**Background**

Teaching and quality-control laboratories titrate and dose reagents straight from the bottle. Hand-driven burettes tire the user, and the result depends on the user's hand. We need an electronic bottle-top burette with a control stand. It draws reagent from the bottle, delivers a set volume into a flask, and holds its outlet over that flask. We make small laboratory instruments and expect to build 1,500 a year.

**Goals**

- Deliver any set volume from 0.1 to 99.9 mL, the largest within 5 minutes.
- Repeat a 5 mL dose within ±10 µL.
- Let the user prime and clear bubbles without wasting reagent.
- Stop delivery cleanly, with no siphoning, when the outlet is below the liquid level.
- Serve flasks up to 150 mm tall, which must come away without moving the stand.
- Pump for at least half an hour away from the mains.
- Let the user take out the valves for cleaning with simple hand tools.

**Constraints**

- The burette screws onto GL45 bottle necks (45 x 4 thread, 30 mm bore) and rises no more than 210 mm above the rim.
- The stand with its controls covers no more than 150 x 120 mm of bench, not counting the outlet arm and cables.
- The outlet holder must also accept a 12 mm electrode. With the electrode pulling down at 2.5 N it must neither slip nor tip the stand, wherever the arm points. Changing its height takes one hand and no more than 20 N.
- Reagents are water, ethanol, dilute acids, dilute alkalis and common laboratory solvents.
- It is used indoors at 10 to 30 °C.
- Power comes from a 5 V mains adapter.
- Our shop can't form the ends of plastic tubes hot. Assembly is by hand.

## Design

**What 99.9 mL and ±10 µL ask of the pump**

A peristaltic pump would be simple, but its tube wears and the dose drifts with it. A piston in a ground bore keeps its volume, so I choose a piston.

The first question is one large stroke or several small ones. I want the motor in line over the cylinder, with the screw passing up through it, so each millimetre of stroke costs two of height. Under the 210 mm limit that leaves about 44 mm of stroke. Delivering 99.9 mL in one go then needs a 54 mm bore. At 1 bar that piston pushes back with about 227 N, and one motor step moves about 8 µL, nearly the whole tolerance.

I take a 20 mm bore and repeat the stroke. 31.8 mm gives 314 mm² x 31.8 mm = 10.0 mL, so the largest dose takes ten strokes. The hard stops are 34.35 mm apart, which leaves about 1.3 mm beyond each end.

**Pushing the piston without a gearbox**

The long delivery tube loses less than 0.1 bar at 1 mL/s of water. I size for 1 bar, to leave room for thicker liquids. That is 31 N on the piston, and with an estimated 11 N of seal drag the drive must push 42 N.

An M4 x 0.7 screw runs in a nut inside the rotor of a bought 25 mm stepper. With 200 steps a turn, one step is 0.7 / 200 x 314 = 1.1 µL. At a friction of 0.1 the screw needs 42 N x 1.77 mm x 0.18 = 13 N·mm, and at 0.2 it needs 22. I estimate 33 N·mm from the motor running at 0.5 A.

The thread's lead angle is 3.6°, so it locks itself while friction stays above about 0.055, and the motor can rest unpowered. The screw's PTFE coat may bring friction lower, but at rest the outlet spring's 0.1 bar leaves only about 3 N on the piston, against the 11 N of seal drag. A ball screw would run easier but would always rely on that drag to hold the piston. An acetal crosspiece on two 3 mm guide rods stops the screw turning.

The thrust returns through an aluminium frame round the glass, then a threaded union ring into the valve block. The frame's front half is cut away so that the user can see the piston.

**Sealing against reagents**

The cylinder is borosilicate glass. The piston is a PTFE cup, with a dry O-ring behind its lip to press it on the glass. The valve block is PTFE, turned and drilled. The selector's plug and the outlet valve's seat are harder PCTFE. An O-ring with 1.5 mm cord in a 1.2 mm gap seals the glass at 20% squeeze.

PTFE creeps, so I keep the outlet nut's thread out of it. A moulded PP shell slides over the block and carries the outlet nut's thread.

Ceramic balls on cones form both valves. The inlet ball falls shut by its weight. The outlet ball has a tantalum spring that opens at an estimated 0.1 bar. The worst siphon, from a bottle full to the neck to an outlet at bench level, is about 200 mm of water or 0.02 bar, so the spring holds it.

**Priming back into the bottle**

A hand selector sends the flow either to the outlet or down a return tube. PTFE grows by several tenths of a percent between 10 and 30 °C, roughly 0.05 mm on an 8 mm bore. A plain cylindrical plug would leak warm or stick cold. I use a 1:10 cone drawn into its seat by a spring. It has 0.7 mm of axial take-up, worth 0.07 mm on diameter. Two teeth on the handle stop it at 0 and 90°.

**Reaching the bottle's floor**

The filling tube must suit bottles of different depth. A thinner FEP tube slides inside it over 74 mm and is held by a bead 0.2 mm larger than the bore. We can't form that bead hot, so the tube is turned down from thick stock. Its lower end is cut at 30° so that the bottle's floor can't shut it.

**A small stand that doesn't tip**

Controls on an upright face of the head would rock the bottle. A 4.6 N key press 300 mm up gives 1,380 N·mm, while a full 2 kg bottle resists with about 730. The controller therefore sits in the stand's base, its face sloping at 37°, with two pegs holding its nose down.

The electrode hangs 54 mm from the pillar. With the arm pointing rearward it lies 62 mm outside the rear feet: 2.5 N x 62 mm = 155 N·mm, plus about 20 for pillar and slider. A plain plastic base at the full 150 x 120 mm weighs about 1 N and resists with some 50 N·mm. An 8 mm steel plate in a 132 x 102 mm base weighs 6.9 N and resists with 6.9 x 32 = 221 N·mm.

A screw clamp on the slider would need two hands. A sprung lever presses a shoe on the pillar instead, and squeezing the lever frees it. The pillar is 8 mm stainless in two lengths, which shortens the overhang in the lathe.

**Making 1,500 a year**

- Housings, base, slider, lever, wand clip, crosspiece, caps and knob are injection moulded in ABS, PP, acetal or filled nylon, and the tip in PFA. That asks for draft, cored bosses and slides for side holes. Threads on moulded parts have a pitch of at least 0.75 mm.
- The block, valves, plug, ferrule, piston, frame and rods are turned, and milled where needed. They get thread reliefs and stock drill sizes.
- The lead screw is rolled and PTFE-coated.
- The weight is laser cut. The faceplate, its tape and the bottle seal are die cut.
- The cylinder is drawn tube, ground and honed. The bottle and flask are mould-blown.

Motor, encoder, display, cell, balls, O-rings, screws and adapter are bought.

**Order of assembly**

1. Slide collar and shell over the block. Fit selector, nipple, vent cap and both valves.
2. Put the union ring on the frame, then motor, guide rods, screw, piston and glass. Draw the drive onto the block.
3. Close the housing round the drive with its circuit board, and push in the tubes.
4. Screw weight and pillar to the base, build the controller and hook it in, and slide on the slider.
5. Screw the head onto the bottle. Thread the coiled tube through the wand, fit the tip, and tighten the outlet nut.

**Check against the brief**

- 0.1 to 99.9 mL in 5 minutes: to be tested. Ten fills and ten deliveries are 636 mm of travel, so 2.1 mm/s or 3 turns a second.
- ±10 µL: to be tested. A step is 1.1 µL; valve closing and the seal's give will add to it.
- Priming without waste: met for the pump and its valves, by the return tube. Missed for the delivery tube, which holds about 2 mL and must first be filled out through the tip. Before release the head needs a port back into the bottle that takes the wand's tip meanwhile; its place and the coil's reach have to be worked out, and a tip that has dipped into a sample must be rinsed first.
- No siphoning: to be tested. The spring's estimated 0.1 bar stands against 0.02.
- Flasks to 150 mm: met. The tip rises to 190 mm with the slider wholly on the pillar.
- Half an hour off the mains: to be tested. 4.4 Wh at 85% over about 3.1 W gives 1.2 hours.
- Valves out with hand tools: met, by a hexagon on the inlet valve and a slot in the outlet seat.
- GL45: met on sizes. The collar's thread is 45 x 4, and the block's 26 mm spigot is the widest part in the 30 mm bore.
- Height: met, about 186 mm above the rim.
- Footprint: met, 132 x 102 mm.
- 12 mm electrode: met. The socket is 12.3 mm at its narrowest, once the wand clip is pulled out.
- 2.5 N without tipping: met, 175 against 221 N·mm. Without slipping: 9 N at the lever's pad puts 9 x 21.5 / 12.5 = 15.5 N on the shoe, and two faces at a friction of 0.2 hold 6 N; to be tested.
- 20 N to free the slider: met anywhere on the lever's pad, which begins 14 mm from the pivot. It takes 11 x 21.5 / 14 = 16.9 N there and 7 N at the outer end. A pad that began 4.4 mm from the pivot would take 54 N at that edge, so a fixed floor closes the slider up to the pad.
- Reagents: to be tested for solvents in general, as aromatic or chlorinated ones may slightly swell the PCTFE parts. Ketones would swell a bottle seal of FKM, so it is cut from PTFE-faced silicone, as in GL45 caps, with the PTFE toward the bottle and the block's spigot filling its bore. Aromatic or chlorinated solvents would swell a PP tip, so the tip is PFA; it costs more, and its grip has to be tested.
- 10 to 30 °C: to be tested at both ends, for the selector's torque and leakage.
- 5 V supply: met. The lead carries 1.2 A, or 6 W, and pumping takes about 3.1 W.

The model doesn't have the port for the wand's tip yet.

I accept some weak spots. Hydrofluoric acid, strong or hot alkali, and concentrated sulphuric or nitric acid are excluded. A worn screw uses two thirds of the motor's torque. Snapping the wand sideways into its clip takes an estimated 40 to 45 N, though sliding it in takes 12 to 14.

design.py (build123d, millimetres) builds the pieces and their assembly, and ends with product, the parts list, where each made piece names the folder of its shop programs. Its other words: bodies: what moves as one, the first standing still; joins: how the copies of a body hold; joints: a tree, each at 0 in the pose drawn; after: joints that move first; holds_by: the pair that keeps a setting, or hand, or load; loose: taken away before the rest moves; flexible: thin and springy; stops: copies that meet at the end of a range; couples: gears, screws, belts and cables; springs: their two ends; cables: drawn only; order: each copy with the way it comes from, and how far; show: about six seconds of the product at work; comes_out: pulls right out; bends: pressed aside as the other moves; yearly: how many are made in a year; spec: the ratings, loads, sizes and flows of such a product; turn: leaves its place by turning; harnesses: wires and cables with their ends, holds and runs, cut to length. Part 1 of 3:

FILE: design.py
"""Electronic bottle-top dispenser, 10 mL a stroke, with its controller, stand and vessels."""
from functools import cache
from math import cos, exp, hypot, radians, sqrt, tan

from build123d import *


DRAFT, SHUT_OFF = 0.75, 3  # degrees: on walls, and where the mould's halves shut on each other
PRESS_FIT, BITE = 0.047, 0.12  # on the radius: a plain press fit, and a barb or crush rib
RING_T, RING_SET = 1.5, 1.2  # the bottle's flat seal, free and squeezed
SMALL_RING, LARGE_RING, GLAND_W, GLAND_DEPTH = (5.5, 1), (7, 1), 1.4, 0.8  # the valves' O-rings, bore and cord, and their grooves

# Vessels
BOTTLE_AT, BOTTLE_W, BOTTLE_R, BOTTLE_H, BOTTLE_WALL = (19.5, 116), 93, 22, 216, 3.5
NECK_D, NECK_PITCH, NECK_THREAD, NECK_BORE = 45, 4, 17, 30
BEADS = [(24, 184), (28.5, 184.5, 2), (28.5, 189.5, 1.5), (25.5, 190), (25.5, 192.5, 1), (21.2, 193.5), (21.2, 198)]  # r, z, corner radius
RATCHET, RATCHET_R = [(-4, 188), (4, 188), (-2, 192), (-4, 192)], (24, 28)  # four teeth on the lower bead, for a cap's sealing band
LABEL_Z, LABEL_DEPTH = (20, 122), 0.5  # the sunk label panel
FLASK_AT, FLASK_RIM = (-109, -14), (22.2, 137)
FLASK = [(0, 0), (46.5, 0, 12), (17.3, 102, 12), (17.3, 128, 7), (22, 134, 1.5), (23.5, 134.6, 1.2), (23.5, FLASK_RIM[1], 1.2), FLASK_RIM]  # r, z, corner radius
FLASK_INSIDE = [(0, 1.5), (44.5, 1.5, 10.5), (15.8, 101.8, 13.5), (15.8, 128.5, 8.5), (20.8, 135, 1.5), (20.8, FLASK_RIM[1], 1.2), FLASK_RIM]

# Valve block
HEAD_YAW = -12
BLOCK_D, BLOCK_TOP, BLOCK_PITCH, RELIEF = 32, 47.5, 1.5, (29.6, 35.5, 38.5)
FLANGE_D, FLANGE_T, SPIGOT_D, SPIGOT_H = 42, 3, 26, 2
BOTTLE_SEAL_BORE = SPIGOT_D - 0.4
FLOOR, SOCKET_D, SOCKET_GROOVE = 43, 24.4, (26.4, 2)  # the groove holds the cylinder's O-ring
KEYWAY_W, KEYWAY_H = 6, 1.5  # four notches in the rim take the frame's lugs
PORT_Z, PLUG_Y, PLUG_D, PLUG_TAPER = 28.5, -4, 8, 1 / 10
PASSAGE_D, PORT_D, RETURN_PORT = 3, 2, 2.5
INLET_AT, RISER_AT, VENT_AT, RETURN_AT, OUTLET_AT = (5.5, 3.5), (5.5, 5.5), (0, 9), (0, PLUG_Y), (-5, PLUG_Y)
INLET_M, INLET_ROOF, INLET_APEX, INLET_BALL = (10, 1), 14, 7.5, 4
INLET_BORE, INLET_CHAMBER, INLET_HEAD = 2.5, 5.2, (-8, -SPIGOT_H)
INLET_GLAND, INLET_STEP, INLET_RING_Z = 8.6, 9.7, 12  # the smooth bore above the thread, where it begins, and its O-ring
SPANNER, INLET_HEX_L, BARB_D = 10, 3.5, 5.6
INLET = [(2.1, -16), (BARB_D / 2, -13), (BARB_D / 2, -12.5), (2.54, -12.5), (2.54, INLET_HEAD[0]), (6, INLET_HEAD[0]), (6, INLET_HEAD[1]),
         (4.3, INLET_HEAD[1]), (4.3, 0), (5, 0), (5, 6), (INLET_GLAND / 2 - 0.05, 6.7), (INLET_GLAND / 2 - 0.05, INLET_ROOF - 0.3)]
SEAT_M, SEAT_Z, SEAT_H, SEAT_SLOT = (8, 0.75), 36.8, 6, (5.5, 1.5, 1.4)  # the outlet seat's nose seals on a step at SEAT_Z; slot: length, width, depth
SEAT_BORE, SEAT_MOUTH, SEAT_CUP, OUTLET_BALL = 1.8, 3.6, 2.8, 3
CHAMBER_D, CHAMBER_FLOOR, SPRING_POCKET, VALVE_SPRING = 4.2, 33.8, (3.1, 1), (2.8, 0.2)  # spring: outside, wire
NIPPLE_BORE, NIPPLE_MOUTH, NIPPLE_FLOOR, VENT_M, VENT_FLOOR = 7, 8.2, 10.5, (6, 0.75), 7.5
RETURN_TUBE, RETURN_D, RETURN_DEPTH, RETURN_L = 4, 3.8, 8, 60
FILL_D, FILL_L, EXTENSION_L, EXTENSION_OUT, TUBE_WALL = 6, 125, 120, 77, 0.5
EXTENSION_D, EXTENSION_BORE = 4.8, 4
EXTENSION_BEAD, BEAD_LAND, BEAD_LEAD = 5.2, 2, 1.5  # a bead at the extension's top holds and seals in the filling tube
EXTENSION_MITRE = 30
INLET_BALL_Z = INLET_APEX + INLET_BALL / sqrt(2)
OUTLET_BALL_Z = SEAT_Z + SEAT_CUP + SEAT_MOUTH / 2 - OUTLET_BALL / sqrt(2)
VALVE_SPRING_L = OUTLET_BALL_Z - sqrt(OUTLET_BALL**2 / 4 - (VALVE_SPRING[0] / 2 - VALVE_SPRING[1])**2) - CHAMBER_FLOOR

# Collar, block shell and union ring
COLLAR_Z, COLLAR_D, COLLAR_RIM, COLLAR_RIBS = (-19, 5.5), 50.4, (52.6, 5.5), 60
SHELL_Z, SHELL_D, SHELL_BORE = (6, 36.3), (35.6, 37.6), (32.15, 32.75)
BOSS_D, BOSS_RIGHT, BOSS_LEFT, BOSS_REAR, BOSS_FRONT, NOTCH_Z = 13.2, 20.8, 18.4, 19, 28.5, 18
COIN_SLOT = (1.6, 1.1)  # in the selector's cap and the vent cap: width, depth
UNION_Z, UNION_D, UNION_FLUTES, UNION_BAND = (38, 52), 36.6, 24, 1.5

# Selector; z along the plug, x toward the outlet
PLUG_ENDS, PLUG_SHOULDER, STUB_D, STUB_FLATS = (-19, 26.3), 21.5, 6, 4.8
PLUG_CONE, PLUG_STEM, PLUG_HOLE, TAKE_UP = (-10, 8), 6.8, 9.2, 0.7  # the cone's ends; how far the plug can follow wear
FEED_ROOT, CAP_M, CAP_L = 4.8, (4.5, 0.75), 6
PLUG_GROOVES = [(-8.3, GLAND_W, SMALL_RING[0]), (OUTLET_AT[0], 2, FEED_ROOT), (6.4, GLAND_W, LARGE_RING[0])]  # middle, width, root: O-ring, feed, O-ring
PLUG_SPRING, PLUG_SPRING_L = (8.8, 0.8), 8  # it bears on the cap and draws the cone into its seat
PLUG_SPRING_SEAT = PLUG_ENDS[0] + PLUG_SPRING_L
HANDLE_Z, HANDLE_R, HANDLE_L, SELECTOR_TURN = (PLUG_SHOULDER, 28), (7, 3.5), 16, 90
TOOTH_R, TOOTH_ARC = (4.55, 6.45), 45  # two teeth on the handle stop in two notches of the shell

# Outlet; z from the block's axis outward
NUT_Z, NUT_D, NUT_M, NUT_FLUTES, NUT_SEAT = (20.3, 32, 42), 17, (12, 1), 14, 38.5
NIPPLE_RING_Z, NIPPLE_END, HOSE_STOP, CONE_MOUTH = 12.8, 30, 23, 5.4
NIPPLE_R = NIPPLE_BORE / 2 - 0.05
NIPPLE = [(NIPPLE_R - 0.3, NIPPLE_FLOOR + 0.4), (NIPPLE_R, NIPPLE_FLOOR + 0.7), (NIPPLE_R, BOSS_FRONT), (5.2, BOSS_FRONT), (5.2, NIPPLE_END)]  # the nut clamps its flange on the shell's threaded boss
FERRULE = [(CONE_MOUTH / 2 + dz * tan(radians(30)), NIPPLE_END + dz) for dz in (-1.4, 0.9)]
FERRULE += [(FERRULE[1][0], NUT_SEAT), (2.3, NUT_SEAT), (2.3, NUT_Z[2])]
HOSE_D, HOSE_BORE, HOSE_GRIP, FERRULE_LAND = 2.5, 1.7, 2.3, NIPPLE_END + 1  # ferrule and tip each grip the tube in a land
COIL_D, COIL_TURNS, COIL_LEAN = 27.5, 8, 35  # the pull toward the wand leans the last loops over
COIL_AXIS = [(-12.5, 59, 243.5), (-13.5, 24.5, 251), (-47.5, 20, 252)]  # a curve: its start, its corner and its end
COIL_BENDS, COIL_FEED = 3, 3.8  # each turn is three bends, with the bender's least feed between them
HOSE_NOSE, HOSE_RISE = (11, 9), ((-3, 61, 257.5), 14.5)  # corner and radius of the two bends from the nut to the coil
HOSE_RUN, WAND_ENTRY = [((-32, 23, 227), 11.8), ((-49.5, -5, 268), 15), ((-74, -13, 249), 90)], (3.5, 24)  # and of those from the coil into the wand

# Drive, in the block's frame
GLASS_D, GLASS_BORE, GLASS_L = 24, 20, 42
GLASS_EDGE, GLASS_LEAD = 0.3, 0.8  # lead-ins at each end, for the piston's lip and the O-ring
CYLINDER_RING, PAD_RING, PAD_SET = (GLASS_D, 1.5), (GLASS_BORE, 2), 1.55  # one O-ring seals round the glass, one holds it down on the block
CEILING = FLOOR + GLASS_L + PAD_SET
FRAME_D, FRAME_FLANGE, FRAME_TOP, FRAME_HOLE = 27.5, (30, 2), CEILING + 8, 14.4
LUG_W, LUG_H = KEYWAY_W - 0.15, KEYWAY_H - 0.1
FRAME_OPEN, NOTCH_R = (57, 85.5), 3.6  # between these heights only the half behind the glass stands
BREATHER_D, BREATHER_Z = 2.5, CEILING + 3.5  # vents the room over the piston
PISTON_D, PISTON_H, PISTON_FLOOR, PISTON_LIFT = 19.8, 9, 2, 8.5
LIP_D, LIP_W, PISTON_RING, PISTON_GROOVE = GLASS_BORE + 0.08, 1, (14, 2.5), (18.8, 3.4)  # a dry O-ring inside the PTFE cup presses its lip on the glass
LIP_Z = PISTON_FLOOR + PISTON_GROOVE[1] / 2
CORE_M, CORE_NOSE, CORE_TOP, HUB_D, CORE_FLATS = (16, 1), 14.6, PISTON_H + 0.2, 14, (12, 3)  # flats: across, high
CORE = [(CORE_NOSE / 2 - 0.5, PISTON_FLOOR), (CORE_NOSE / 2, PISTON_FLOOR + 0.9), (CORE_NOSE / 2, 5.2), (CORE_M[0] / 2, 5.7), (CORE_M[0] / 2, CORE_TOP), (HUB_D / 2, CORE_TOP), (HUB_D / 2, 13)]
STROKE = CEILING - FLOOR - CORE_TOP
MOTOR_W, MOTOR_L, MOTOR_HOLE, MOTOR_PILOT, ROTOR_D, ROTOR_NUT = 25, 36, 8, (15, 1.5), 7, 12  # ordered with two through holes and two tapped at the rear
LEAD_D, LEAD_PITCH, LEAD_WIRE, LEAD_L, LEAD_THREAD = 4, 0.7, 3.45, 94, 84  # this blank rolls to M4-6e, which its coat brings to 6g
GUIDE_D, GUIDE_L, GUIDE_STUD, GUIDE_FLATS = 3, 43.5, 4, (2.5, 2.5)
CROSS_H, CROSS_PIN, CROSS_HOLE, FLAG_R = 7, 1.5, 1.49, 11
MOTOR_SCREWS = [(MOTOR_HOLE, MOTOR_HOLE), (-MOTOR_HOLE, -MOTOR_HOLE)]
GUIDES = [(MOTOR_HOLE, -MOTOR_HOLE), (-MOTOR_HOLE, MOTOR_HOLE)]

# Housing; z = 0 at its lower edge
HOUSING_Z, HOUSING_WALL = 53, 2.2
HOUSING_H, HOUSING_HALF, HOUSING_FRONT, HOUSING_REAR = 123, (17.8, 21.5), 18, 26
TOP_SLOPE, SEAM_SLOPE, STEP_Z, STEP_Y = 0.2, -0.072, 36.5, 16.4
SHELL_SCREWS = [(side * x, z) for x, z in ((14.8, 37), (16.2, 86)) for side in (-1, 1)]
WINDOW_Z, WINDOW_HALF, WINDOW_T, LEDGE = (5, 35), 17, 1.2, 2.6
GATE_FLAT = WINDOW_Z[0] + 0.7  # a flat at the window's tip leaves room for the gate's vestige
WINDOW_PEGS = [(0, 33.7), (0, 6.5), (-10.8, 15), (10.8, 15), (-15, 33.7), (15, 33.7)]
HEAD_BOARD, HEAD_BOARD_AT, HEAD_BOARD_HOLES = (16, 82, 1.2), (18.2, 39.5), (13, 69.5)
MOTOR_SOCKET, SENSOR_Y, BOARD_PILOT = 49, 77, 5.2  # up the head board; depth of its screws' holes
PHASES, PLUG_ROOM = ["A1", "A2", "B1", "B2"], (13.6, 9.4)  # motor leads; opening for a micro USB plug

# Base and rod
BASE, BASE_Z, BASE_R, BASE_WALL = (132, 102), (2, 23), 5, 2.5
WEIGHT, WEIGHT_R, WEIGHT_HOLE, FOOT_H = (124, 94, 8), 3, 3.4, 3
WEIGHT_TOP = FOOT_H + WEIGHT[2]
WEIGHT_SCREWS = [(side * x, y) for x, y in ((55, 14), (30, 39)) for side in (-1, 1)]
FEET = [(side * x, y) for x, y in ((42, -33), (50, 33)) for side in (-1, 1)]
ROD_AT, ROD_D, ROD_JOINT, ROD_TOP = (-56, 41), 8, 209, 266
ROD_FOOT, ROD_STUD = (6, 1, WEIGHT[2]), (5, 0.8, 8)  # thread, pitch, length

# Slider; x along its arm from the rod, z = 0 at its underside
SLIDER_Z, SLIDER_YAW, SLIDER_DROP = 168.5, -126, 91.8
SLIDER_X, SLIDER_W, SLIDER_H, SLIDER_WALL, SLIDER_STEP = (-10, 64), 20, 23.5, 2, (42, 22)
TRIGGER_X, TRIGGER_H, HOLDER_X, HOLDER_D, HOLDER_WAIST = (21.1, 43), 11.5, 54, 12.5, 12  # the lever's pad begins 14 from its pivot
PIVOT, PIVOT_D, SHOE_Z, PRESS = (8.5, 18.5), 2, 6, 4
SPRING_X, LEVER_SPRING, LEVER_PEG = 28.5, (6, 0.7), 9
CLIP_X, CLIP_W, CLIP_R, CLIP_BRIDGE, CLIP_HOLE = 17, 13, 4, 3, 6.4
CLIP_JAWS, JAW_H, JAW_X, CLIP_MOUTH = (2.5, 22.5), 6, 18, 6.8
CLIP_GRIP, JAW_BEAD = 0.12, (2, 70)  # two beads press the wand into each jaw's root: diameter, degrees from the mouth
WAND_D, WAND_BORE, WAND_Z = 8, 5, (140, 221)
TIP_L, TIP_SPIGOT, TIP_SOCKET, TIP_GRIP = 24, 6, 13, 10

# Controller; y up its face, z = 0 on the face
CASE_AT, CASE_SLOPE = (0, -42, 22), 37
CASE, CASE_R, CASE_WALL, CASE_SEAM, CASE_RIM = (110, 93), 5, 2, -5, -10
BACK_W, BACK_LOW, BACK_HIGH = 84, 26, (80, -18)
BACK_LOW_Z = CASE_RIM - BACK_LOW * tan(radians(CASE_SLOPE))
HEEL_W, HEEL_Y, HEEL_H = 64, (9, 43), 1  # a foot under the sole that reaches behind the centre of mass
CATCH_AT, CATCH_D, CATCH_DEPTH = (7, -6.5), 2.6, 1.8  # two pegs of the base lie in grooves of the case and hold its nose down
DRAIN, DRAIN_X = (5.4, 6), 54.2  # a hole under each peg lets spills out
PLATE, PLATE_R, PLATE_Y, TAPE_T = (101, 80, 1), 1.5, 48.5, 0.2
SPILL_RIM, KNOB_HOLE, KNOB_NECK = (11, 8, 1.8), 11.4, 16.4  # a rim round the encoder stands up inside the knob's neck: outside, bore, height
SCREEN, SCREEN_Y, DISPLAY, DISPLAY_GAP = (57, 29), 68, (61, 34, 5.4), 0.6
KNOB_Y, KNOB_D, KNOB_Z, KNOB_FLUTES = 27.5, 29, (3, 12.5), 20
KEYS = [(x, y) for x in (-30.5, 30.5) for y in (34, 19)]
CELL, CELL_AT, CELL_SOCKET = (60, 30, 6), (0, 35.5, -21.5), (-38, 60)
MAIN_BOARD, MAIN_BOARD_Y, MAIN_BOARD_TOP = (92, 74, 1.6), 47, -10
CASE_SCREWS, SCREW_SEAT = [(x, y) for x in (-41, 41) for y in (15, 76)], -13.6
POSTS, SOCKETS = {(0, 16): -19.7, (0, 58): -20.4}, [(-29, 68), (-13, 68)]  # supply, link
BUZZER = (18, 66)  # it sounds through three slots
TOUCH_SPRING, TOUCH_L = (7, 0.5), -PLATE[2] - CASE_WALL - MAIN_BOARD_TOP
SHAFT_D, SHAFT_FLAT, SHAFT_L, ENCODER_LUGS = 6, 1.5, 20, 5.6  # EC11 encoder
ENCODER_ROOM, ENCODER_FLOOR, ENCODER_ROOF, KEY_TRAVEL = 10, 1.8, 5.7, 0.5  # the square room in its body, and its shaft's stroke
DOME_D, DOME_T, DOME_RISE, DOME_Z, DOME_PRELOAD = 9, 0.08, 0.3, 1.2, 0.02  # its snap dome, drawn free
DOME_WELL, PLUNGER_D = 8.4, 1.5  # the shaft's plunger snaps the dome onto the contact at the bottom of this well
DETENTS, STAR_D, STAR_ROOT, STAR_H = 20, 8, 7.4, 3.5  # the star wheel on its shaft
LEAF_L, LEAF_W, LEAF_T, LEAF_X, LEAF_Z = 11, 2, 0.15, 4.3, 2.7  # two leaves in slots of its body press on that wheel, drawn free
LEAF_NOSE, LEAF_BEND, POCKET_PLAY = (1.2, 0.8), 0.7, 0.1  # each leaf's V: half width and depth; its bends; the room round dome and leaves

BLOCK_Z = BOTTLE_H + RING_SET
HEAD = Pos(*BOTTLE_AT, BLOCK_Z) * Rot(Z=HEAD_YAW)
PLUG_AXIS = Location(Plane((0, PLUG_Y, PORT_Z), x_dir=(0, -1, 0), z_dir=(1, 0, 0)))
OUTLET_AXIS = Location(Plane((0, 0, PORT_Z), x_dir=(1, 0, 0), z_dir=(0, -1, 0)))
VENT_AXIS = Location(Plane((0, 0, PORT_Z), x_dir=(1, 0, 0), z_dir=(0, 1, 0)))
HOUSING = HEAD * Pos(Z=HOUSING_Z)
REARWARD = Rot(X=-90)
ARM = Pos(*ROD_AT, SLIDER_Z) * Rot(Z=SLIDER_YAW)
WAND = ARM * Pos(HOLDER_X + CLIP_X, 0, WAND_Z[0] - SLIDER_Z)
PANEL = Pos(*CASE_AT) * Rot(X=CASE_SLOPE)
SOLE = Pos(Z=CASE_RIM) * Rot(X=-CASE_SLOPE)
CUT = Mode.SUBTRACT


def at(frame, x=0, y=0, z=0):
    return (frame * Pos(x, y, z)).position


def way(frame, x, y, z):
    return at(frame, x, y, z) - frame.position


def peg(d, start, end, draft=0.0):
    """A pin along z, d across at its start, that narrows toward its end by the draft."""
    pin = Plane((0, 0, start), z_dir=(0, 0, end - start))
    length = abs(end - start)
    return Solid.make_cone(d / 2, d / 2 - length * tan(radians(draft)), length, pin) if draft else Solid.make_cylinder(d / 2, length, pin)


def spun(outline, bore=0.0):
    """An outline of (r, z) turned about z, round a plain bore."""
    with BuildPart() as body:
        with BuildSketch(Plane.XZ):
            Polygon((bore / 2, outline[0][1]), *outline, (bore / 2, outline[-1][1]), align=None)
        revolve(axis=Axis.Z)
    return body.part


def across(outline, half=60):
    """An outline of (y, z) drawn out to both sides along x."""
    return Solid.extrude(Face(Wire.make_polygon([(-half, y, z) for y, z in outline])), (2 * half, 0, 0))


def slab(size, radius, start, end, draft=DRAFT, centre=(0, 0)):
    """A rounded block along z that narrows from its start toward its end."""
    with BuildPart() as body:
        for z, less in ((start, 0), (end, abs(end - start) * tan(radians(draft)))):
            with BuildSketch(Plane((*centre, z))):
                RectangleRounded(size[0] - 2 * less, size[1] - 2 * less, radius - less)
        loft(ruled=True)
    return body.part


def crush_ribs(radius, start, end):
    """Three ribs 1 across, their middles on this radius, that take up the scatter of a moulded push fit."""
    return [place * peg(1, start, end, 0.5) for place in PolarLocations(radius, 3, 60).local_locations]


def make_tube(d, bore, length):
    with BuildPart() as tube:
        with BuildSketch():
            Circle(d / 2)
            Circle(bore / 2, mode=CUT)
        extrude(amount=length)
    return tube.part


def groove(middle, width, root):
    return Pos(Z=middle - width / 2) * make_tube(root + 8, root, width)


def flats(size, top):
    """What two spanner flats take off the end of a round piece."""
    return [place * slab((4, 12), 0.5, top - size[1], top, 0) for place in GridLocations(size[0] + 4, 1, 2, 1).local_locations]


def make_spring(size, length):
    return make_tube(size[0], size[0] - 2 * size[1], length)


# ---------------------------------------------------------------- vessels
def rounded(outline):
    """A line through (r, z) points, upright in the xz plane; a third number rounds that corner."""
    with BuildLine(Plane.XZ) as line:
        FilletPolyline(*[p[:2] for p in outline], radius=[p[2] if len(p) > 2 else 0 for p in outline[1:-1]])
    return line.wire()


def bottle_body(wall=0.0):
    """A square body with a sunk label panel, under a round shoulder, two beads and the neck."""
    top, (low, high) = BOTTLE_H + bool(wall), LABEL_Z
    outside = [*BEADS, (NECK_D / 2, top - NECK_THREAD), (NECK_D / 2, top)]
    inside = [(24 - wall, 183, 8), (NECK_BORE / 2, 193, 8), (NECK_BORE / 2, top)]
    outline = [(0, wall), (57 - wall, wall, 16 - wall), (57 - wall, 140 - 0.4 * wall, 46 - wall), (24 - wall, 175 - 0.4 * wall, 10 + wall),
               *(inside if wall else outside), (0, top)]
    with BuildPart() as body:
        for z, sunk in ((wall, 0), (low, 0), (low + 2, LABEL_DEPTH), (high - 2, LABEL_DEPTH), (high, 0), (141, 0), (148, 1), (154, 3.5), (top + 1, 3.5)):
            with BuildSketch(Plane.XY.offset(z)):
                RectangleRounded(*(BOTTLE_W - 2 * (wall + sunk),) * 2, BOTTLE_R - wall - sunk)
        loft(ruled=True)
        fillet(body.faces().sort_by(Axis.Z)[0].edges(), 9 - wall)
        side = rounded(outline)
        revolve(Face(Wire([*side.edges(), Edge.make_line(side @ 1, side @ 0)])), Axis.Z, mode=Mode.INTERSECT)
    return body.part


def make_bottle():
    with BuildPart() as bottle:
        add(bottle_body())
        with PolarLocations(sum(RATCHET_R) / 2, 4, 45):
            add(across(RATCHET, (RATCHET_R[1] - RATCHET_R[0]) / 2))
        add(bottle_body(BOTTLE_WALL), mode=CUT)
    return bottle.part


def make_flask():
    with BuildPart() as flask:
        outside, inside = rounded(FLASK), rounded(FLASK_INSIDE)
        revolve(Face(Wire([*outside.edges(), *inside.edges(), Edge.make_line(outside @ 0, inside @ 0)])), Axis.Z)
    return flask.part


# ---------------------------------------------------------------- valve head
BLOCK = [(SPIGOT_D / 2, -SPIGOT_H), (SPIGOT_D / 2, 0), (FLANGE_D / 2, 0), (FLANGE_D / 2, FLANGE_T), (BLOCK_D / 2, FLANGE_T),
         (BLOCK_D / 2, BLOCK_TOP - 1), (BLOCK_D / 2 - 1, BLOCK_TOP)]
INLET_TAP, SEAT_TAP, VENT_TAP = 8, SEAT_Z + 1.2, 10.8  # where the threads in the block end


def taper(*places):
    """The selector's cone as (r, z)."""
    return [((PLUG_D + PLUG_TAPER * z) / 2, z) for z in places]


def make_valve_block():
    with BuildPart() as block:
        add(spun(BLOCK))
        add(Pos(Z=RELIEF[1]) * make_tube(FLANGE_D, RELIEF[0], RELIEF[2] - RELIEF[1]), mode=CUT)
        add([peg(SOCKET_D, FLOOR, BLOCK_TOP), peg(SOCKET_GROOVE[0], FLOOR, FLOOR + SOCKET_GROOVE[1])], mode=CUT)
        with BuildSketch(Plane.XY.offset(BLOCK_TOP)):
            Rectangle(FLANGE_D, KEYWAY_W)
            Rectangle(KEYWAY_W, FLANGE_D)
        extrude(amount=-KEYWAY_H, mode=CUT)
        inlet_core = INLET_M[0] - INLET_M[1]
        upright = [(INLET_AT, INLET_M[0], -SPIGOT_H, INLET_TAP), (INLET_AT, inlet_core, 0, INLET_STEP), (INLET_AT, inlet_core, INLET_STEP, INLET_STEP + 1, 59),
                   (INLET_AT, INLET_GLAND, 0, INLET_ROOF), (RISER_AT, PASSAGE_D, INLET_ROOF, FLOOR), (VENT_AT, PASSAGE_D, -SPIGOT_H, PORT_Z),
                   (RETURN_AT, RETURN_D, -SPIGOT_H, RETURN_DEPTH - SPIGOT_H), (RETURN_AT, RETURN_PORT, 0, PORT_Z),
                   (OUTLET_AT, SEAT_M[0], SEAT_TAP, FLOOR), (OUTLET_AT, SEAT_M[0] - SEAT_M[1], SEAT_Z, FLOOR), (OUTLET_AT, CHAMBER_D, CHAMBER_FLOOR + SPRING_POCKET[1], FLOOR),
                   (OUTLET_AT, SPRING_POCKET[0], CHAMBER_FLOOR, FLOOR), (OUTLET_AT, SEAT_BORE, PORT_Z, FLOOR)]
        for place, *hole in upright:
            add(Pos(*place) * peg(*hole), mode=CUT)
        add([PLUG_AXIS * spun(taper(PLUG_SPRING_SEAT - 1, BLOCK_D)), PLUG_AXIS * peg(PLUG_HOLE, PLUG_SPRING_SEAT, -BLOCK_D)], mode=CUT)
        for hole in ((PORT_D, -PLUG_Y, BLOCK_D), (NIPPLE_BORE, NIPPLE_FLOOR, BLOCK_D), (NIPPLE_MOUTH, BLOCK_D / 2 + 0.01, NIPPLE_RING_Z, 30)):
            add(OUTLET_AXIS * peg(*hole), mode=CUT)
        add([VENT_AXIS * peg(VENT_M[0] - VENT_M[1], VENT_FLOOR, BLOCK_D), VENT_AXIS * peg(VENT_M[0], VENT_TAP, BLOCK_D)], mode=CUT)
    return block.part


def make_collar():
    low, high = COLLAR_Z
    with BuildPart() as collar:
        add(peg(COLLAR_D, low, high, DRAFT))
        fillet(collar.edges().sort_by(Axis.Z)[-1], 3)
        add(peg(COLLAR_RIM[0], low, low + COLLAR_RIM[1], DRAFT))
        with PolarLocations(COLLAR_RIM[0] / 2 + 0.2, COLLAR_RIBS, 180 / COLLAR_RIBS):
            add(peg(1.6, low, low + COLLAR_RIM[1], -DRAFT), mode=CUT)
        add(peg(NECK_D, low, FLANGE_T), mode=CUT)  # GL45 cap thread
        fillet(collar.edges().filter_by(GeomType.CIRCLE).filter_by_position(Axis.Z, FLANGE_T, FLANGE_T), 1.2)
        add(peg(BLOCK_D + 0.6, low, high), mode=CUT)
    return collar.part


def shell_bore():
    return spun([(d / 2, z) for d, z in zip(SHELL_BORE, SHELL_Z)])


def sectors(radius, arc, start, end):
    """Two opposite sectors about z, each from the flank of a tooth onward."""
    return [Rot(Z=turn - TOOTH_ARC / 2) * Solid.make_cylinder(radius, end - start, Plane((0, 0, start)), arc) for turn in (0, 180)]


def make_block_shell():
    with BuildPart() as shell:
        add(spun([(d / 2, z) for d, z in zip(SHELL_D, SHELL_Z)]))
        add([PLUG_AXIS * peg(BOSS_D, 10, BOSS_RIGHT, 1), PLUG_AXIS * peg(12, -10, -BOSS_LEFT, 1), VENT_AXIS * peg(9.6, 10, BOSS_REAR, 1)])
        add(OUTLET_AXIS * spun([(NUT_M[0] / 2, 10), (NUT_M[0] / 2, BOSS_FRONT - 0.6), (NUT_M[0] / 2 - 0.6, BOSS_FRONT)]))
        add([PLUG_AXIS * notch for notch in sectors(BOSS_D / 2 + 0.2, TOOTH_ARC + SELECTOR_TURN, NOTCH_Z, BOSS_RIGHT + 1)], mode=CUT)
        add([shell_bore(), PLUG_AXIS * peg(PLUG_HOLE, -25, 25), OUTLET_AXIS * peg(NIPPLE_BORE + 0.7, BOSS_FRONT, 10, 0.55), VENT_AXIS * peg(VENT_M[0] + 0.4, 0, 25)], mode=CUT)
    return shell.part


def make_union_ring():
    low, high = UNION_Z
    band = high - UNION_BAND
    with BuildPart() as ring:
        add(spun([(UNION_D / 2 - 0.2, low), (UNION_D / 2, band), (UNION_D / 2 - 0.1, high - 0.7), (UNION_D / 2 - 0.8, high)], FRAME_D + 0.3))
        with PolarLocations(UNION_D / 2 + 0.45, UNION_FLUTES, 180 / UNION_FLUTES):
            add(peg(2, band, low, -DRAFT), mode=CUT)
        add(peg(BLOCK_D, low, BLOCK_TOP + FRAME_FLANGE[1]), mode=CUT)
    return ring.part


def make_inlet_valve():
    with BuildPart() as valve:
        add(spun(INLET, INLET_BORE))
        add(groove(INLET_RING_Z, GLAND_W, INLET_GLAND - 2 * GLAND_DEPTH), mode=CUT)
        mouth = INLET_APEX + INLET_BALL / 2
        add([peg(INLET_CHAMBER, mouth, INLET_ROOF), peg(INLET_BALL, mouth, INLET_APEX + 1, 45)], mode=CUT)
        with BuildSketch(Plane.XY.offset(INLET_HEAD[0])):
            Circle(SPANNER)
            RegularPolygon(SPANNER / 2, 6, major_radius=False, mode=CUT)
        extrude(amount=INLET_HEX_L, mode=CUT)
    return valve.part


SEAT = [(3.3, 0), (3.5, 0.2), (3.5, 1.3), (SEAT_M[0] / 2, 1.8), (SEAT_M[0] / 2, SEAT_H)]


def make_outlet_seat():
    with BuildPart() as seat:
        add(spun(SEAT, SEAT_BORE))
        add([peg(CHAMBER_D, 0, SEAT_CUP), peg(SEAT_MOUTH, SEAT_CUP, SEAT_CUP + SEAT_MOUTH / 2 - 0.5, 45)], mode=CUT)
        with BuildSketch(Plane.XY.offset(SEAT_H)):
            SlotOverall(*SEAT_SLOT[:2])
        extrude(amount=-SEAT_SLOT[2], mode=CUT)
    return seat.part


PLUG = [(PLUG_STEM / 2 - 0.3, PLUG_ENDS[0]), (PLUG_STEM / 2, PLUG_ENDS[0] + 0.8), (PLUG_STEM / 2, PLUG_CONE[0] - 0.3), *taper(*PLUG_CONE), (taper(PLUG_CONE[1])[0][0], PLUG_SHOULDER),
        (STUB_D / 2, PLUG_SHOULDER), (STUB_D / 2, PLUG_ENDS[1] - 0.4), (STUB_D / 2 - 0.4, PLUG_ENDS[1])]
CAP_TAP, CAP_DRILL = PLUG_ENDS[0] + CAP_L + 1.2, PLUG_ENDS[0] + CAP_L + 2.6


def make_selector_plug():
    with BuildPart() as plug:
        add(spun(PLUG))
        add([groove(*sizes) for sizes in PLUG_GROOVES], mode=CUT)
        add([peg(CAP_M[0], PLUG_ENDS[0], CAP_TAP), peg(CAP_M[0] - CAP_M[1], PLUG_ENDS[0], CAP_DRILL)], mode=CUT)
        with BuildSketch(Plane.YZ.offset(FEED_ROOT / 2)):  # leads from the feed groove to the port that the handle points at
            with Locations((0, OUTLET_AT[0] / 2)):
                SlotCenterToCenter(-OUTLET_AT[0], PORT_D, rotation=90)
        extrude(amount=PLUG_D, mode=CUT)
        add(Pos(STUB_FLATS - STUB_D / 2, -PLUG_D, PLUG_SHOULDER) * Solid.make_box(PLUG_D, 2 * PLUG_D, PLUG_D), mode=CUT)
    return plug.part


def handle_body(wall=0.0):
    (big, small), lean = [r - wall for r in HANDLE_R], (HANDLE_R[0] - HANDLE_R[1]) / HANDLE_L
    rise = sqrt(1 - lean**2)
    with BuildPart() as body:
        with BuildSketch(Plane.XY.offset(HANDLE_Z[0])):
            Circle(big)
            with Locations((HANDLE_L, 0)):
                Circle(small)
            Polygon(*[(x + r * lean, side * r * rise) for x, r, side in ((0, big, -1), (HANDLE_L, small, -1), (HANDLE_L, small, 1), (0, big, 1))], align=None)
        extrude(amount=HANDLE_Z[1] - HANDLE_Z[0] - wall, taper=1.5)
    return body.part


def make_selector_handle():
    roof = HANDLE_Z[1] - 1.5
    with BuildPart() as handle:
        add(handle_body())
        fillet(handle.faces().sort_by(Axis.Z)[-1].edges(), 1)
        add(handle_body(1.5), mode=CUT)
        add(peg(9.4, roof, PLUG_SHOULDER, DRAFT))
        for tooth in sectors(TOOTH_R[1], TOOTH_ARC, NOTCH_Z, roof):
            root = (tooth - peg(2 * TOOTH_R[0], NOTCH_Z, roof)).faces().sort_by(Axis.Z)[-1]
            extrude(-root, roof - NOTCH_Z - TAKE_UP, taper=0.55)
        socket = peg(STUB_D - 2 * PRESS_FIT, PLUG_SHOULDER, roof)  # on the plug's knurled stub
        add(socket - Pos(STUB_FLATS - STUB_D / 2, -PLUG_D, PLUG_SHOULDER) * Solid.make_box(PLUG_D, 2 * PLUG_D, PLUG_D), mode=CUT)
    return handle.part


def make_selector_cap():
    with BuildPart() as cap:
        add(peg(10, 0, -2.4, 3))
        fillet(cap.edges().sort_by(Axis.Z)[0], 1.5)
        add(peg(CAP_M[0], 0, CAP_L))
        add([peg(1.6, CAP_L, 0, 1), slab((COIN_SLOT[0], 12), 0.3, -2.4, COIN_SLOT[1] - 2.4, 2)], mode=CUT)
    return cap.part


def make_vent_cap():
    with BuildPart() as cap:
        add(peg(9, 0, 2.2, 3))
        fillet(cap.edges().sort_by(Axis.Z)[-1], 1)
        add(peg(VENT_M[0], 0, -7))
        add([peg(2.4, -7, -0.3, 1), peg(1.4, -1, 3), slab((COIN_SLOT[0], 12), 0.3, 2.2, 2.2 - COIN_SLOT[1], 2)], mode=CUT)
    return cap.part


def make_outlet_nipple():
    with BuildPart() as nipple:
        add(spun(NIPPLE, PORT_D))
        add([peg(HOSE_D + 0.1, HOSE_STOP, NIPPLE_END), peg(CONE_MOUTH, NIPPLE_END, NIPPLE_END - 3, 30)], mode=CUT)
        add(groove(NIPPLE_RING_Z, GLAND_W, NIPPLE_BORE - 2 * GLAND_DEPTH), mode=CUT)
    return nipple.part


def make_ferrule():
    with BuildPart() as ferrule:
        add(spun(FERRULE, HOSE_GRIP))
        add([peg(HOSE_D + 0.1, FERRULE_LAND, NUT_Z[2]), peg(HOSE_D + 0.1, FERRULE_LAND, FERRULE_LAND - 0.5, 59)], mode=CUT)
    return ferrule.part


def make_outlet_nut():
    start, shoulder, nose = NUT_Z
    with BuildPart() as nut:
        add(spun([(NUT_D / 2, start), (NUT_D / 2 - 0.2, shoulder), (7, shoulder + 0.6), (3.7, nose)], 4.8))
        with PolarLocations(NUT_D / 2 + 0.1, NUT_FLUTES, 180 / NUT_FLUTES):
            add(peg(1.5, start, shoulder + 1, -DRAFT), mode=CUT)
        add(spun([(NUT_M[0] / 2, start), (NUT_M[0] / 2, NIPPLE_END + 0.8), (3.5, NUT_SEAT - 2), (3.4, NUT_SEAT)]), mode=CUT)
    return nut.part


def coil_corner(k):
    """The corner of the coil's k-th bend, counted from the top of its first loop."""
    turns = (k + 0.5) / COIL_BENDS
    axis, share = Edge.make_bezier(*COIL_AXIS), max(turns, 0) / COIL_TURNS
    loop = Plane(axis @ share, x_dir=(axis % share).cross(Vector(0, 0, 1)), z_dir=axis % share)
    return at(Location(loop) * Rot(X=-COIL_LEAN * share**3) * Rot(Z=360 * turns), y=-COIL_D / 2 / cos(radians(180 / COIL_BENDS)))


def coil_bend(k):
    """That corner, and the widest radius that leaves the feed on both sides."""
    corner = coil_corner(k)
    before, after = corner - coil_corner(k - 1), coil_corner(k + 1) - corner
    return corner, (min(before.length, after.length) - COIL_FEED) / 2 / tan(radians(before.get_angle(after)) / 2)


def hose_path():
    """The coiled tube's centre line in the product's frame: out of the nipple, round its loops, down the wand."""
    outlet, loops = HEAD * OUTLET_AXIS, [coil_bend(k) for k in range(COIL_TURNS * COIL_BENDS - 2)]  # the last turn opens into the run
    corners, radii = zip((at(outlet, z=NUT_Z[2] + HOSE_NOSE[0]), HOSE_NOSE[1]), HOSE_RISE, *loops, *HOSE_RUN,
                         (at(WAND, z=WAND_Z[1] - WAND_Z[0] + WAND_ENTRY[0]), WAND_ENTRY[1]))
    with BuildLine() as path:
        FilletPolyline(at(outlet, z=HOSE_STOP), *corners, at(WAND, z=TIP_SPIGOT - TIP_SOCKET), radius=radii)
    return path.wire()


def make_coiled_tube():
    path = hose_path()
    with BuildPart() as tube:
        with BuildSketch(Plane(path @ 0, z_dir=path % 0)):
            Circle(HOSE_D / 2)
            Circle(HOSE_BORE / 2, mode=CUT)
        sweep(path=path)
    return tube.part


def make_tip():
    with BuildPart() as tip:
        add(spun([(1.3, -TIP_L), (2.8, -8), (3, 0), (WAND_BORE / 2 + PRESS_FIT, 0), (WAND_BORE / 2 + PRESS_FIT, 3), (2.35, TIP_SPIGOT)]))
        add(crush_ribs(WAND_BORE / 2 + BITE - 0.5, 0, TIP_SPIGOT - 2))
        stop = TIP_SPIGOT - TIP_SOCKET
        add(spun([(0.75, -TIP_L), (0.92, stop), (HOSE_GRIP / 2 - 0.05, stop), (HOSE_GRIP / 2 + 0.04, stop + TIP_GRIP), (HOSE_D / 2 + 0.1, TIP_SPIGOT)]), mode=CUT)
    return tip.part


# ---------------------------------------------------------------- drive
FRAME = [(FRAME_FLANGE[0] / 2, BLOCK_TOP - LUG_H), (FRAME_FLANGE[0] / 2, BLOCK_TOP + FRAME_FLANGE[1]), (FRAME_D / 2, BLOCK_TOP + FRAME_FLANGE[1]),
         (FRAME_D / 2, FRAME_TOP - 0.4), (FRAME_D / 2 - 0.4, FRAME_TOP)]
PILOT_SEAT, MOTOR_TAP, MOTOR_DRILL = (MOTOR_PILOT[0] + 0.05, MOTOR_PILOT[1] + 0.3), 5, 6.2
NOTCHES = [(x, HOUSING_Z + z) for x, z in SHELL_SCREWS[:2]]


def make_frame():
    low, high = FRAME_OPEN
    with BuildPart() as frame:
        add(spun(FRAME, FRAME_HOLE))
        add([peg(SOCKET_D, FLOOR, CEILING), peg(PILOT_SEAT[0], FRAME_TOP - PILOT_SEAT[1], FRAME_TOP)], mode=CUT)
        with BuildSketch(Plane.XY.offset(BLOCK_TOP)):  # leaves four lugs
            with GridLocations(FRAME_D + LUG_W, FRAME_D + LUG_W, 2, 2):
                Rectangle(FRAME_D, FRAME_D)
        extrude(amount=-LUG_H, mode=CUT)
        with BuildSketch(Plane.XZ):
            with Locations((0, (low + high) / 2)):
                Rectangle(2 * FRAME_D, high - low)
        extrude(amount=FRAME_D, mode=CUT)
        with BuildSketch(Plane.XZ):  # the shells' screw bosses lie in these
            with Locations(*NOTCHES):
                Circle(NOTCH_R)
        extrude(amount=FRAME_D, both=True, mode=CUT)
        add(Pos(Z=BREATHER_Z) * REARWARD * peg(BREATHER_D, -FRAME_D, 0), mode=CUT)
        with Locations(*MOTOR_SCREWS):
            add([peg(2, FRAME_TOP - MOTOR_TAP, FRAME_TOP), peg(1.6, FRAME_TOP - MOTOR_DRILL, FRAME_TOP)], mode=CUT)
    return frame.part


PISTON = [(PISTON_D / 2 - 0.4, 0), (PISTON_D / 2, 0.8), (PISTON_D / 2, LIP_Z - LIP_W / 2), (LIP_D / 2, LIP_Z - LIP_W / 2), (LIP_D / 2, LIP_Z + LIP_W / 2),
          (PISTON_D / 2, LIP_Z + LIP_W), (PISTON_D / 2, PISTON_H - 2.5), (PISTON_D / 2 - 0.6, PISTON_H)]
PISTON_TAP = PISTON_FLOOR + 1.5

def make_piston():
    bore, width = PISTON_GROOVE
    with BuildPart() as piston:
        add(spun(PISTON))
        add([peg(bore, PISTON_FLOOR, PISTON_FLOOR + width), peg(CORE_M[0], PISTON_TAP, PISTON_H)], mode=CUT)
    return piston.part


def make_piston_core():
    with BuildPart() as core:
        add(spun(CORE, LEAD_D))
        add(flats(CORE_FLATS, CORE[-1][1]), mode=CUT)
    return core.part


def make_lead_screw():
    with BuildPart() as screw:
        add([peg(LEAD_D, 0, LEAD_THREAD), peg(LEAD_WIRE, 0, LEAD_L)])
        add(Pos(Z=LEAD_L - CROSS_H / 2) * REARWARD * peg(CROSS_HOLE, -LEAD_D, LEAD_D), mode=CUT)
    return screw.part


def make_crosspiece():
    reach = hypot(MOTOR_HOLE, MOTOR_HOLE)
    with BuildPart() as cross:
        add([peg(8.2, 0, CROSS_H, DRAFT), slab((2 * reach, 2.2), 0.3, 0, CROSS_H)])
        with Locations((-reach, 0), (reach, 0)):
            add(peg(6, 0, CROSS_H, DRAFT))
            add(peg(GUIDE_D + 0.2, 0, CROSS_H), mode=CUT)
        with Locations(Rot(Z=135)):  # the flag that the home sensor sees
            add([slab((FLAG_R - 1, 1.8), 0.3, 0, CROSS_H, centre=(FLAG_R / 2, 0)), slab((1.6, 5), 0.3, 0, CROSS_H, centre=(FLAG_R - 0.8, 0))])
        add([peg(LEAD_WIRE + 0.1, 0, CROSS_H), Pos(Z=CROSS_H / 2) * REARWARD * peg(CROSS_PIN - 0.05, -5, 5)], mode=CUT)
    return cross.part


def stud(d, pitch, length):
    """The outline of a threaded end under z = 0, with its chamfer and relief."""
    root, relief = d / 2 - 0.7 * pitch, max(1.5 * pitch, 1.2)
    return [(root, -length), (d / 2, 0.7 * pitch - length), (d / 2, -relief), (root, -relief), (root, 0)]


def rod_outline(d, length, thread):
    return stud(*thread) + [(d / 2 - 0.2, 0), (d / 2, 0.2), (d / 2, length - 0.4), (d / 2 - 0.4, length)]


GUIDE_M = (2, 0.4, GUIDE_STUD)
GUIDE = rod_outline(GUIDE_D, GUIDE_L, GUIDE_M)


def make_guide_rod():
    with BuildPart() as rod:
        add(spun(GUIDE))
        add(flats(GUIDE_FLATS, GUIDE_L), mode=CUT)
    return rod.part


def make_motor():
    with BuildPart() as motor:
        with BuildSketch() as stator:
            Rectangle(MOTOR_W, MOTOR_W)
            chamfer(stator.vertices(), 2.5)
        extrude(amount=MOTOR_L)
        add(peg(MOTOR_PILOT[0], -MOTOR_PILOT[1], 0))
        add(peg(ROTOR_D + 0.1, -MOTOR_PILOT[1], MOTOR_L), mode=CUT)
        with Locations(*MOTOR_SCREWS):
            add(peg(2.2, 0, MOTOR_L), mode=CUT)
        with Locations(*GUIDES):
            add(peg(GUIDE_M[0], MOTOR_L - GUIDE_STUD - 1, MOTOR_L), mode=CUT)
    return motor.part


def make_rotor():
    with BuildPart() as rotor:
        add(make_tube(ROTOR_D, LEAD_D, MOTOR_L))
        add(peg(LEAD_D + 0.6, ROTOR_NUT, MOTOR_L), mode=CUT)
    return rotor.part


# ---------------------------------------------------------------- housing
def housing_section(z, wall=0.0):
    """Half width, the y of the widest line, and the depths before and behind it."""
    half = HOUSING_HALF[0] + (HOUSING_HALF[1] - HOUSING_HALF[0]) * z / HOUSING_H
    rear = HOUSING_REAR - (HOUSING_REAR - HOUSING_FRONT) * exp(-z / 16)
    return half - wall, SEAM_SLOPE * z, HOUSING_FRONT + SEAM_SLOPE * z - wall, rear - SEAM_SLOPE * z - wall


def front_y(x, z, wall):
    half, middle, front, _ = housing_section(z, wall)
    return middle - front * sqrt(1 - (x / half)**2)


def seam_y(z):
    return SEAM_SLOPE * z + 0.25


def top_z(y, wall=0.0):
    return HOUSING_H + (y + HOUSING_FRONT) * TOP_SLOPE - wall


@cache
def housing_body(wall=0.0):
    """The housing's outer form, or the room so far under its skin."""
    sections = []
    for z in range(-1, 140, 17):
        half, middle, front, rear = housing_section(z, wall)
        level = Plane((0, middle, z))
        sections.append(Wire([Edge.make_ellipse(half, rear, level, 0, 180), Edge.make_ellipse(half, front, level, 180, 360)]))
    side = [(-40, wall + 0.7), (0.25, wall), (STEP_Y - wall, wall + 0.3), (STEP_Y - wall, STEP_Z + wall), (40, STEP_Z + wall + 0.6),
            (40, top_z(40, wall)), (-40, top_z(-40, wall))]
    return Solid.make_loft(sections) & across(side)


def front_side():
    """All that belongs to the front shell: what lies before the seam, and the roof."""
    z = top_z(seam_y(HOUSING_H), HOUSING_WALL)
    return across([(-45, -5), (seam_y(-5), -5), (seam_y(z), top_z(seam_y(z), HOUSING_WALL)), (45, top_z(45, HOUSING_WALL)), (45, 150), (-45, 150)])


def window_cone(inset=0.0):
    """The window's U, widening toward the front so that its edge stands square to the skin."""
    outlines = []
    for y, wide, low in ((-3, 0.86, WINDOW_Z[0] + 1.5), (-21, 1.36, WINDOW_Z[0] - 0.3)):
        half, top, low = WINDOW_HALF * wide - inset * 0.9, WINDOW_Z[1] - inset - (y + HOUSING_FRONT) * 0.03, low + inset
        u = Edge.make_bezier(*[(half * x, y, top + (low - top) * z) for x, z in ((-1, 0), (-0.93, 0.55), (-0.4, 1.32), (0.4, 1.32), (0.93, 0.55), (1, 0))])
        outlines.append(Wire([u, Edge.make_line(u @ 1, u @ 0)]))
    return Solid.make_loft(outlines, ruled=True)


def screw_axes():
    """z rearward along each of the shells' screws, from the seam."""
    return [Pos(x, seam_y(z), z) * REARWARD for x, z in SHELL_SCREWS]


def window_pegs(d, depth):
    return [Pos(x, 0, z) * REARWARD * peg(d, front_y(x, z, 0.6), front_y(x, z, depth)) for x, z in WINDOW_PEGS]


def make_front_shell():
    rib_z = FRAME_TOP + MOTOR_L - HOUSING_Z - 8
    with BuildPart() as shell:
        add(housing_body())
        fillet(shell.faces().sort_by(Axis.Z)[-1].edges(), 1.5)
        add(housing_body(HOUSING_WALL), mode=CUT)
        add(front_side(), mode=Mode.INTERSECT)
        rib = across([(-20, rib_z - 0.8), (seam_y(rib_z) - 0.5, rib_z - 0.55), (seam_y(rib_z) - 0.5, rib_z + 0.55), (-20, rib_z + 0.8)])
        rib -= Pos(Z=rib_z) * REARWARD * slab((MOTOR_W + 0.4, 9), 1, 0, -MOTOR_W / 2 - 0.1)  # holds the motor
        for inside in (rib, *[axis * peg(4.4, 3, -16, -0.6) for axis in screw_axes()]):
            add(inside & housing_body(1.6))
        add([axis * peg(1.85, 3, -4.8, 0.55) for axis in screw_axes()], mode=CUT)
        add([peg(FRAME_D + 0.3, -1, 4), window_cone() - housing_body(WINDOW_T), window_cone(LEDGE) - peg(FRAME_D, 0, 40), *window_pegs(1.35, 3)], mode=CUT)
    return shell.part


BOARD_AXES = [Pos(0, HEAD_BOARD_AT[0] + HEAD_BOARD[2], HEAD_BOARD_AT[1] + z) * REARWARD for z in HEAD_BOARD_HOLES]


def plug_notch():
    """The way in for the link cable's plug."""
    return Pos(0, STEP_Y + 0.1, HEAD_BOARD_AT[1] - 2.6) * REARWARD * slab((PLUG_ROOM[0], 5.4), 0.5, 0, 12, -SHUT_OFF)


def make_rear_shell():
    with BuildPart() as shell:
        add(housing_body())
        add(housing_body(HOUSING_WALL), mode=CUT)
        rib = across([(0.5, 27.45), (20, 27.2), (20, 28.8), (0.5, 28.55)])  # bears on the frame
        for inside in (rib, *[axis * peg(6.8, -1, 30, -0.6) for axis in screw_axes()], *[axis * peg(4.6, 0, 8, -1) for axis in BOARD_AXES]):
            add(inside & housing_body(1.2))
        add([front_side(), peg(FRAME_D + 0.3, -1, 30)], mode=CUT)
        for axis in screw_axes():
            add([axis * peg(4.7, 3, -1, -1), axis * peg(2.4, 0, 8), axis * peg(4.5, 5.3, 35, -0.6)], mode=CUT)
        add([axis * peg(1.6, 0, BOARD_PILOT, 0.6) for axis in BOARD_AXES], mode=CUT)
        add(plug_notch(), mode=CUT)
    return shell.part


def make_window():
    with BuildPart() as window:
        add(window_cone(0.1) & housing_body())
        add(housing_body(WINDOW_T), mode=CUT)
        add(window_pegs(1, 2))
        split(bisect_by=Plane((0, -HOUSING_FRONT, GATE_FLAT)).rotated((-SHUT_OFF, 0, 0)))
    return window.part


def make_head_board():
    width, length, thickness = HEAD_BOARD
    with BuildPart() as board:
        add(slab(HEAD_BOARD, 1, 0, thickness, 0, (0, length / 2)))
        with Locations(*[(0, y) for y in HEAD_BOARD_HOLES]):
            add(peg(2.4, 0, thickness), mode=CUT)
    return board.part


# ---------------------------------------------------------------- stand
CATCH, CRADLE_FLOOR = at(PANEL, 0, *CATCH_AT), at(PANEL * SOLE, z=-HEEL_H).Z


def cradle(wall=0.0):
    """The hollow in the base: the controller's foot stands on its floor and reaches into a pocket in the rear slope, and its back lies on that slope."""
    heel, neck = at(PANEL, 0, BACK_LOW, BACK_LOW_Z), at(PANEL, 0, *BACK_HIGH)
    floor, top, outlines = CRADLE_FLOOR - 0.8 * wall, BASE_Z[1] + 1, []
    for z, grow, corner in ((floor, 0, -31), (top, 0.5, -15)):
        rear = heel.Y + (neck.Y - heel.Y) * (z - heel.Z) / (neck.Z - heel.Z) + 1.3 * wall
        half, front = CASE[0] / 2 + 1.2 + grow + wall, CASE_AT[1] - 1 - grow - wall
        side = [(half, front), (half, corner + wall / 2), (BACK_W / 2 + 2 + 8 * grow + wall / 2, rear)]
        outlines.append(Wire.make_polygon([(x, y, z) for x, y in side] + [(-x, y, z) for x, y in side[::-1]]))
    pocket = slab((HEEL_W + 1 + 2 * wall, HEEL_Y[1] - HEEL_Y[0] + 2.4 + 2 * wall), 3 + wall, floor, top + 1, -1, (0, at(PANEL * SOLE, y=sum(HEEL_Y) / 2).Y))
    return [Solid.make_loft(outlines, ruled=True), pocket]


def drains():
    return [slab(DRAIN, 0.5, CATCH.Z, WEIGHT_TOP - 1, -SHUT_OFF, (side * DRAIN_X, CATCH.Y)) for side in (-1, 1)]


def make_base():
    low, top = BASE_Z
    roof = top - BASE_WALL
    with BuildPart() as base:
        add(slab(BASE, BASE_R, low, top, 1.5))
        chamfer(base.faces().sort_by(Axis.Z)[-1].edges(), 1.5)
        rooms = [slab([v - 2 * BASE_WALL for v in BASE], BASE_R - BASE_WALL, low, roof, 1.5) - hollow for hollow in cradle(BASE_WALL)]
        rooms = [room.fillet(1, room.edges().group_by(Axis.Z)[-1]) for room in rooms]
        add(rooms[0] & rooms[1], mode=CUT)
        bed, pocket = cradle()
        add([bed.fillet(1, bed.edges()), pocket.fillet(0.5, pocket.edges().group_by(Axis.Z)[0]), *drains()], mode=CUT)
        with Locations(Pos(CATCH) * Rot(Y=90), Pos(CATCH) * Rot(Y=-90)):
            add(peg(CATCH_D, CASE[0] / 2 - CATCH_DEPTH + 0.25, CASE[0] / 2 + 3))
        with Locations(*WEIGHT_SCREWS):
            add(peg(6.4, roof, WEIGHT_TOP, DRAFT))
            add(peg(2.35, WEIGHT_TOP, roof - 0.5, 0.5), mode=CUT)
        with Locations(ROD_AT):
            add(peg(11.5, roof, roof - 4, DRAFT))
            add(peg(ROD_D + 0.2, top, WEIGHT_TOP, -0.5), mode=CUT)
    return base.part


def make_weight():
    with BuildPart() as weight:
        with BuildSketch() as plate:
            Rectangle(*WEIGHT[:2])
            with Locations((-WEIGHT[0] / 2, CATCH.Y), (WEIGHT[0] / 2, CATCH.Y)):  # clear of the drains
                Rectangle(26, 12, mode=CUT)
            fillet(plate.vertices(), WEIGHT_R)
            with Locations(*WEIGHT_SCREWS):
                Circle(WEIGHT_HOLE / 2, mode=CUT)
            with Locations(ROD_AT):
                Circle(ROD_FOOT[0] / 2, mode=CUT)
        extrude(amount=WEIGHT[2])
    return weight.part


LOWER_ROD = rod_outline(ROD_D, ROD_JOINT - WEIGHT_TOP, ROD_FOOT)
UPPER_ROD = rod_outline(ROD_D, ROD_TOP - ROD_JOINT, ROD_STUD)
ROD_TAP, ROD_DRILL = ROD_STUD[2] + 1.5, ROD_STUD[2] + 4


def make_lower_rod():
    top = LOWER_ROD[-1][1]
    with BuildPart() as rod:
        add(spun(LOWER_ROD))
        add([peg(ROD_STUD[0], top - ROD_TAP, top), peg(ROD_STUD[0] - ROD_STUD[1], top - ROD_DRILL, top)], mode=CUT)
    return rod.part


def make_upper_rod():
    return spun(UPPER_ROD)


SLIDER_ROOF = SLIDER_H - SLIDER_WALL
LEVER_X, LEVER_SPRING_L = (TRIGGER_X[0] + 1.4, TRIGGER_X[1] - 1.6), SLIDER_ROOF - 2
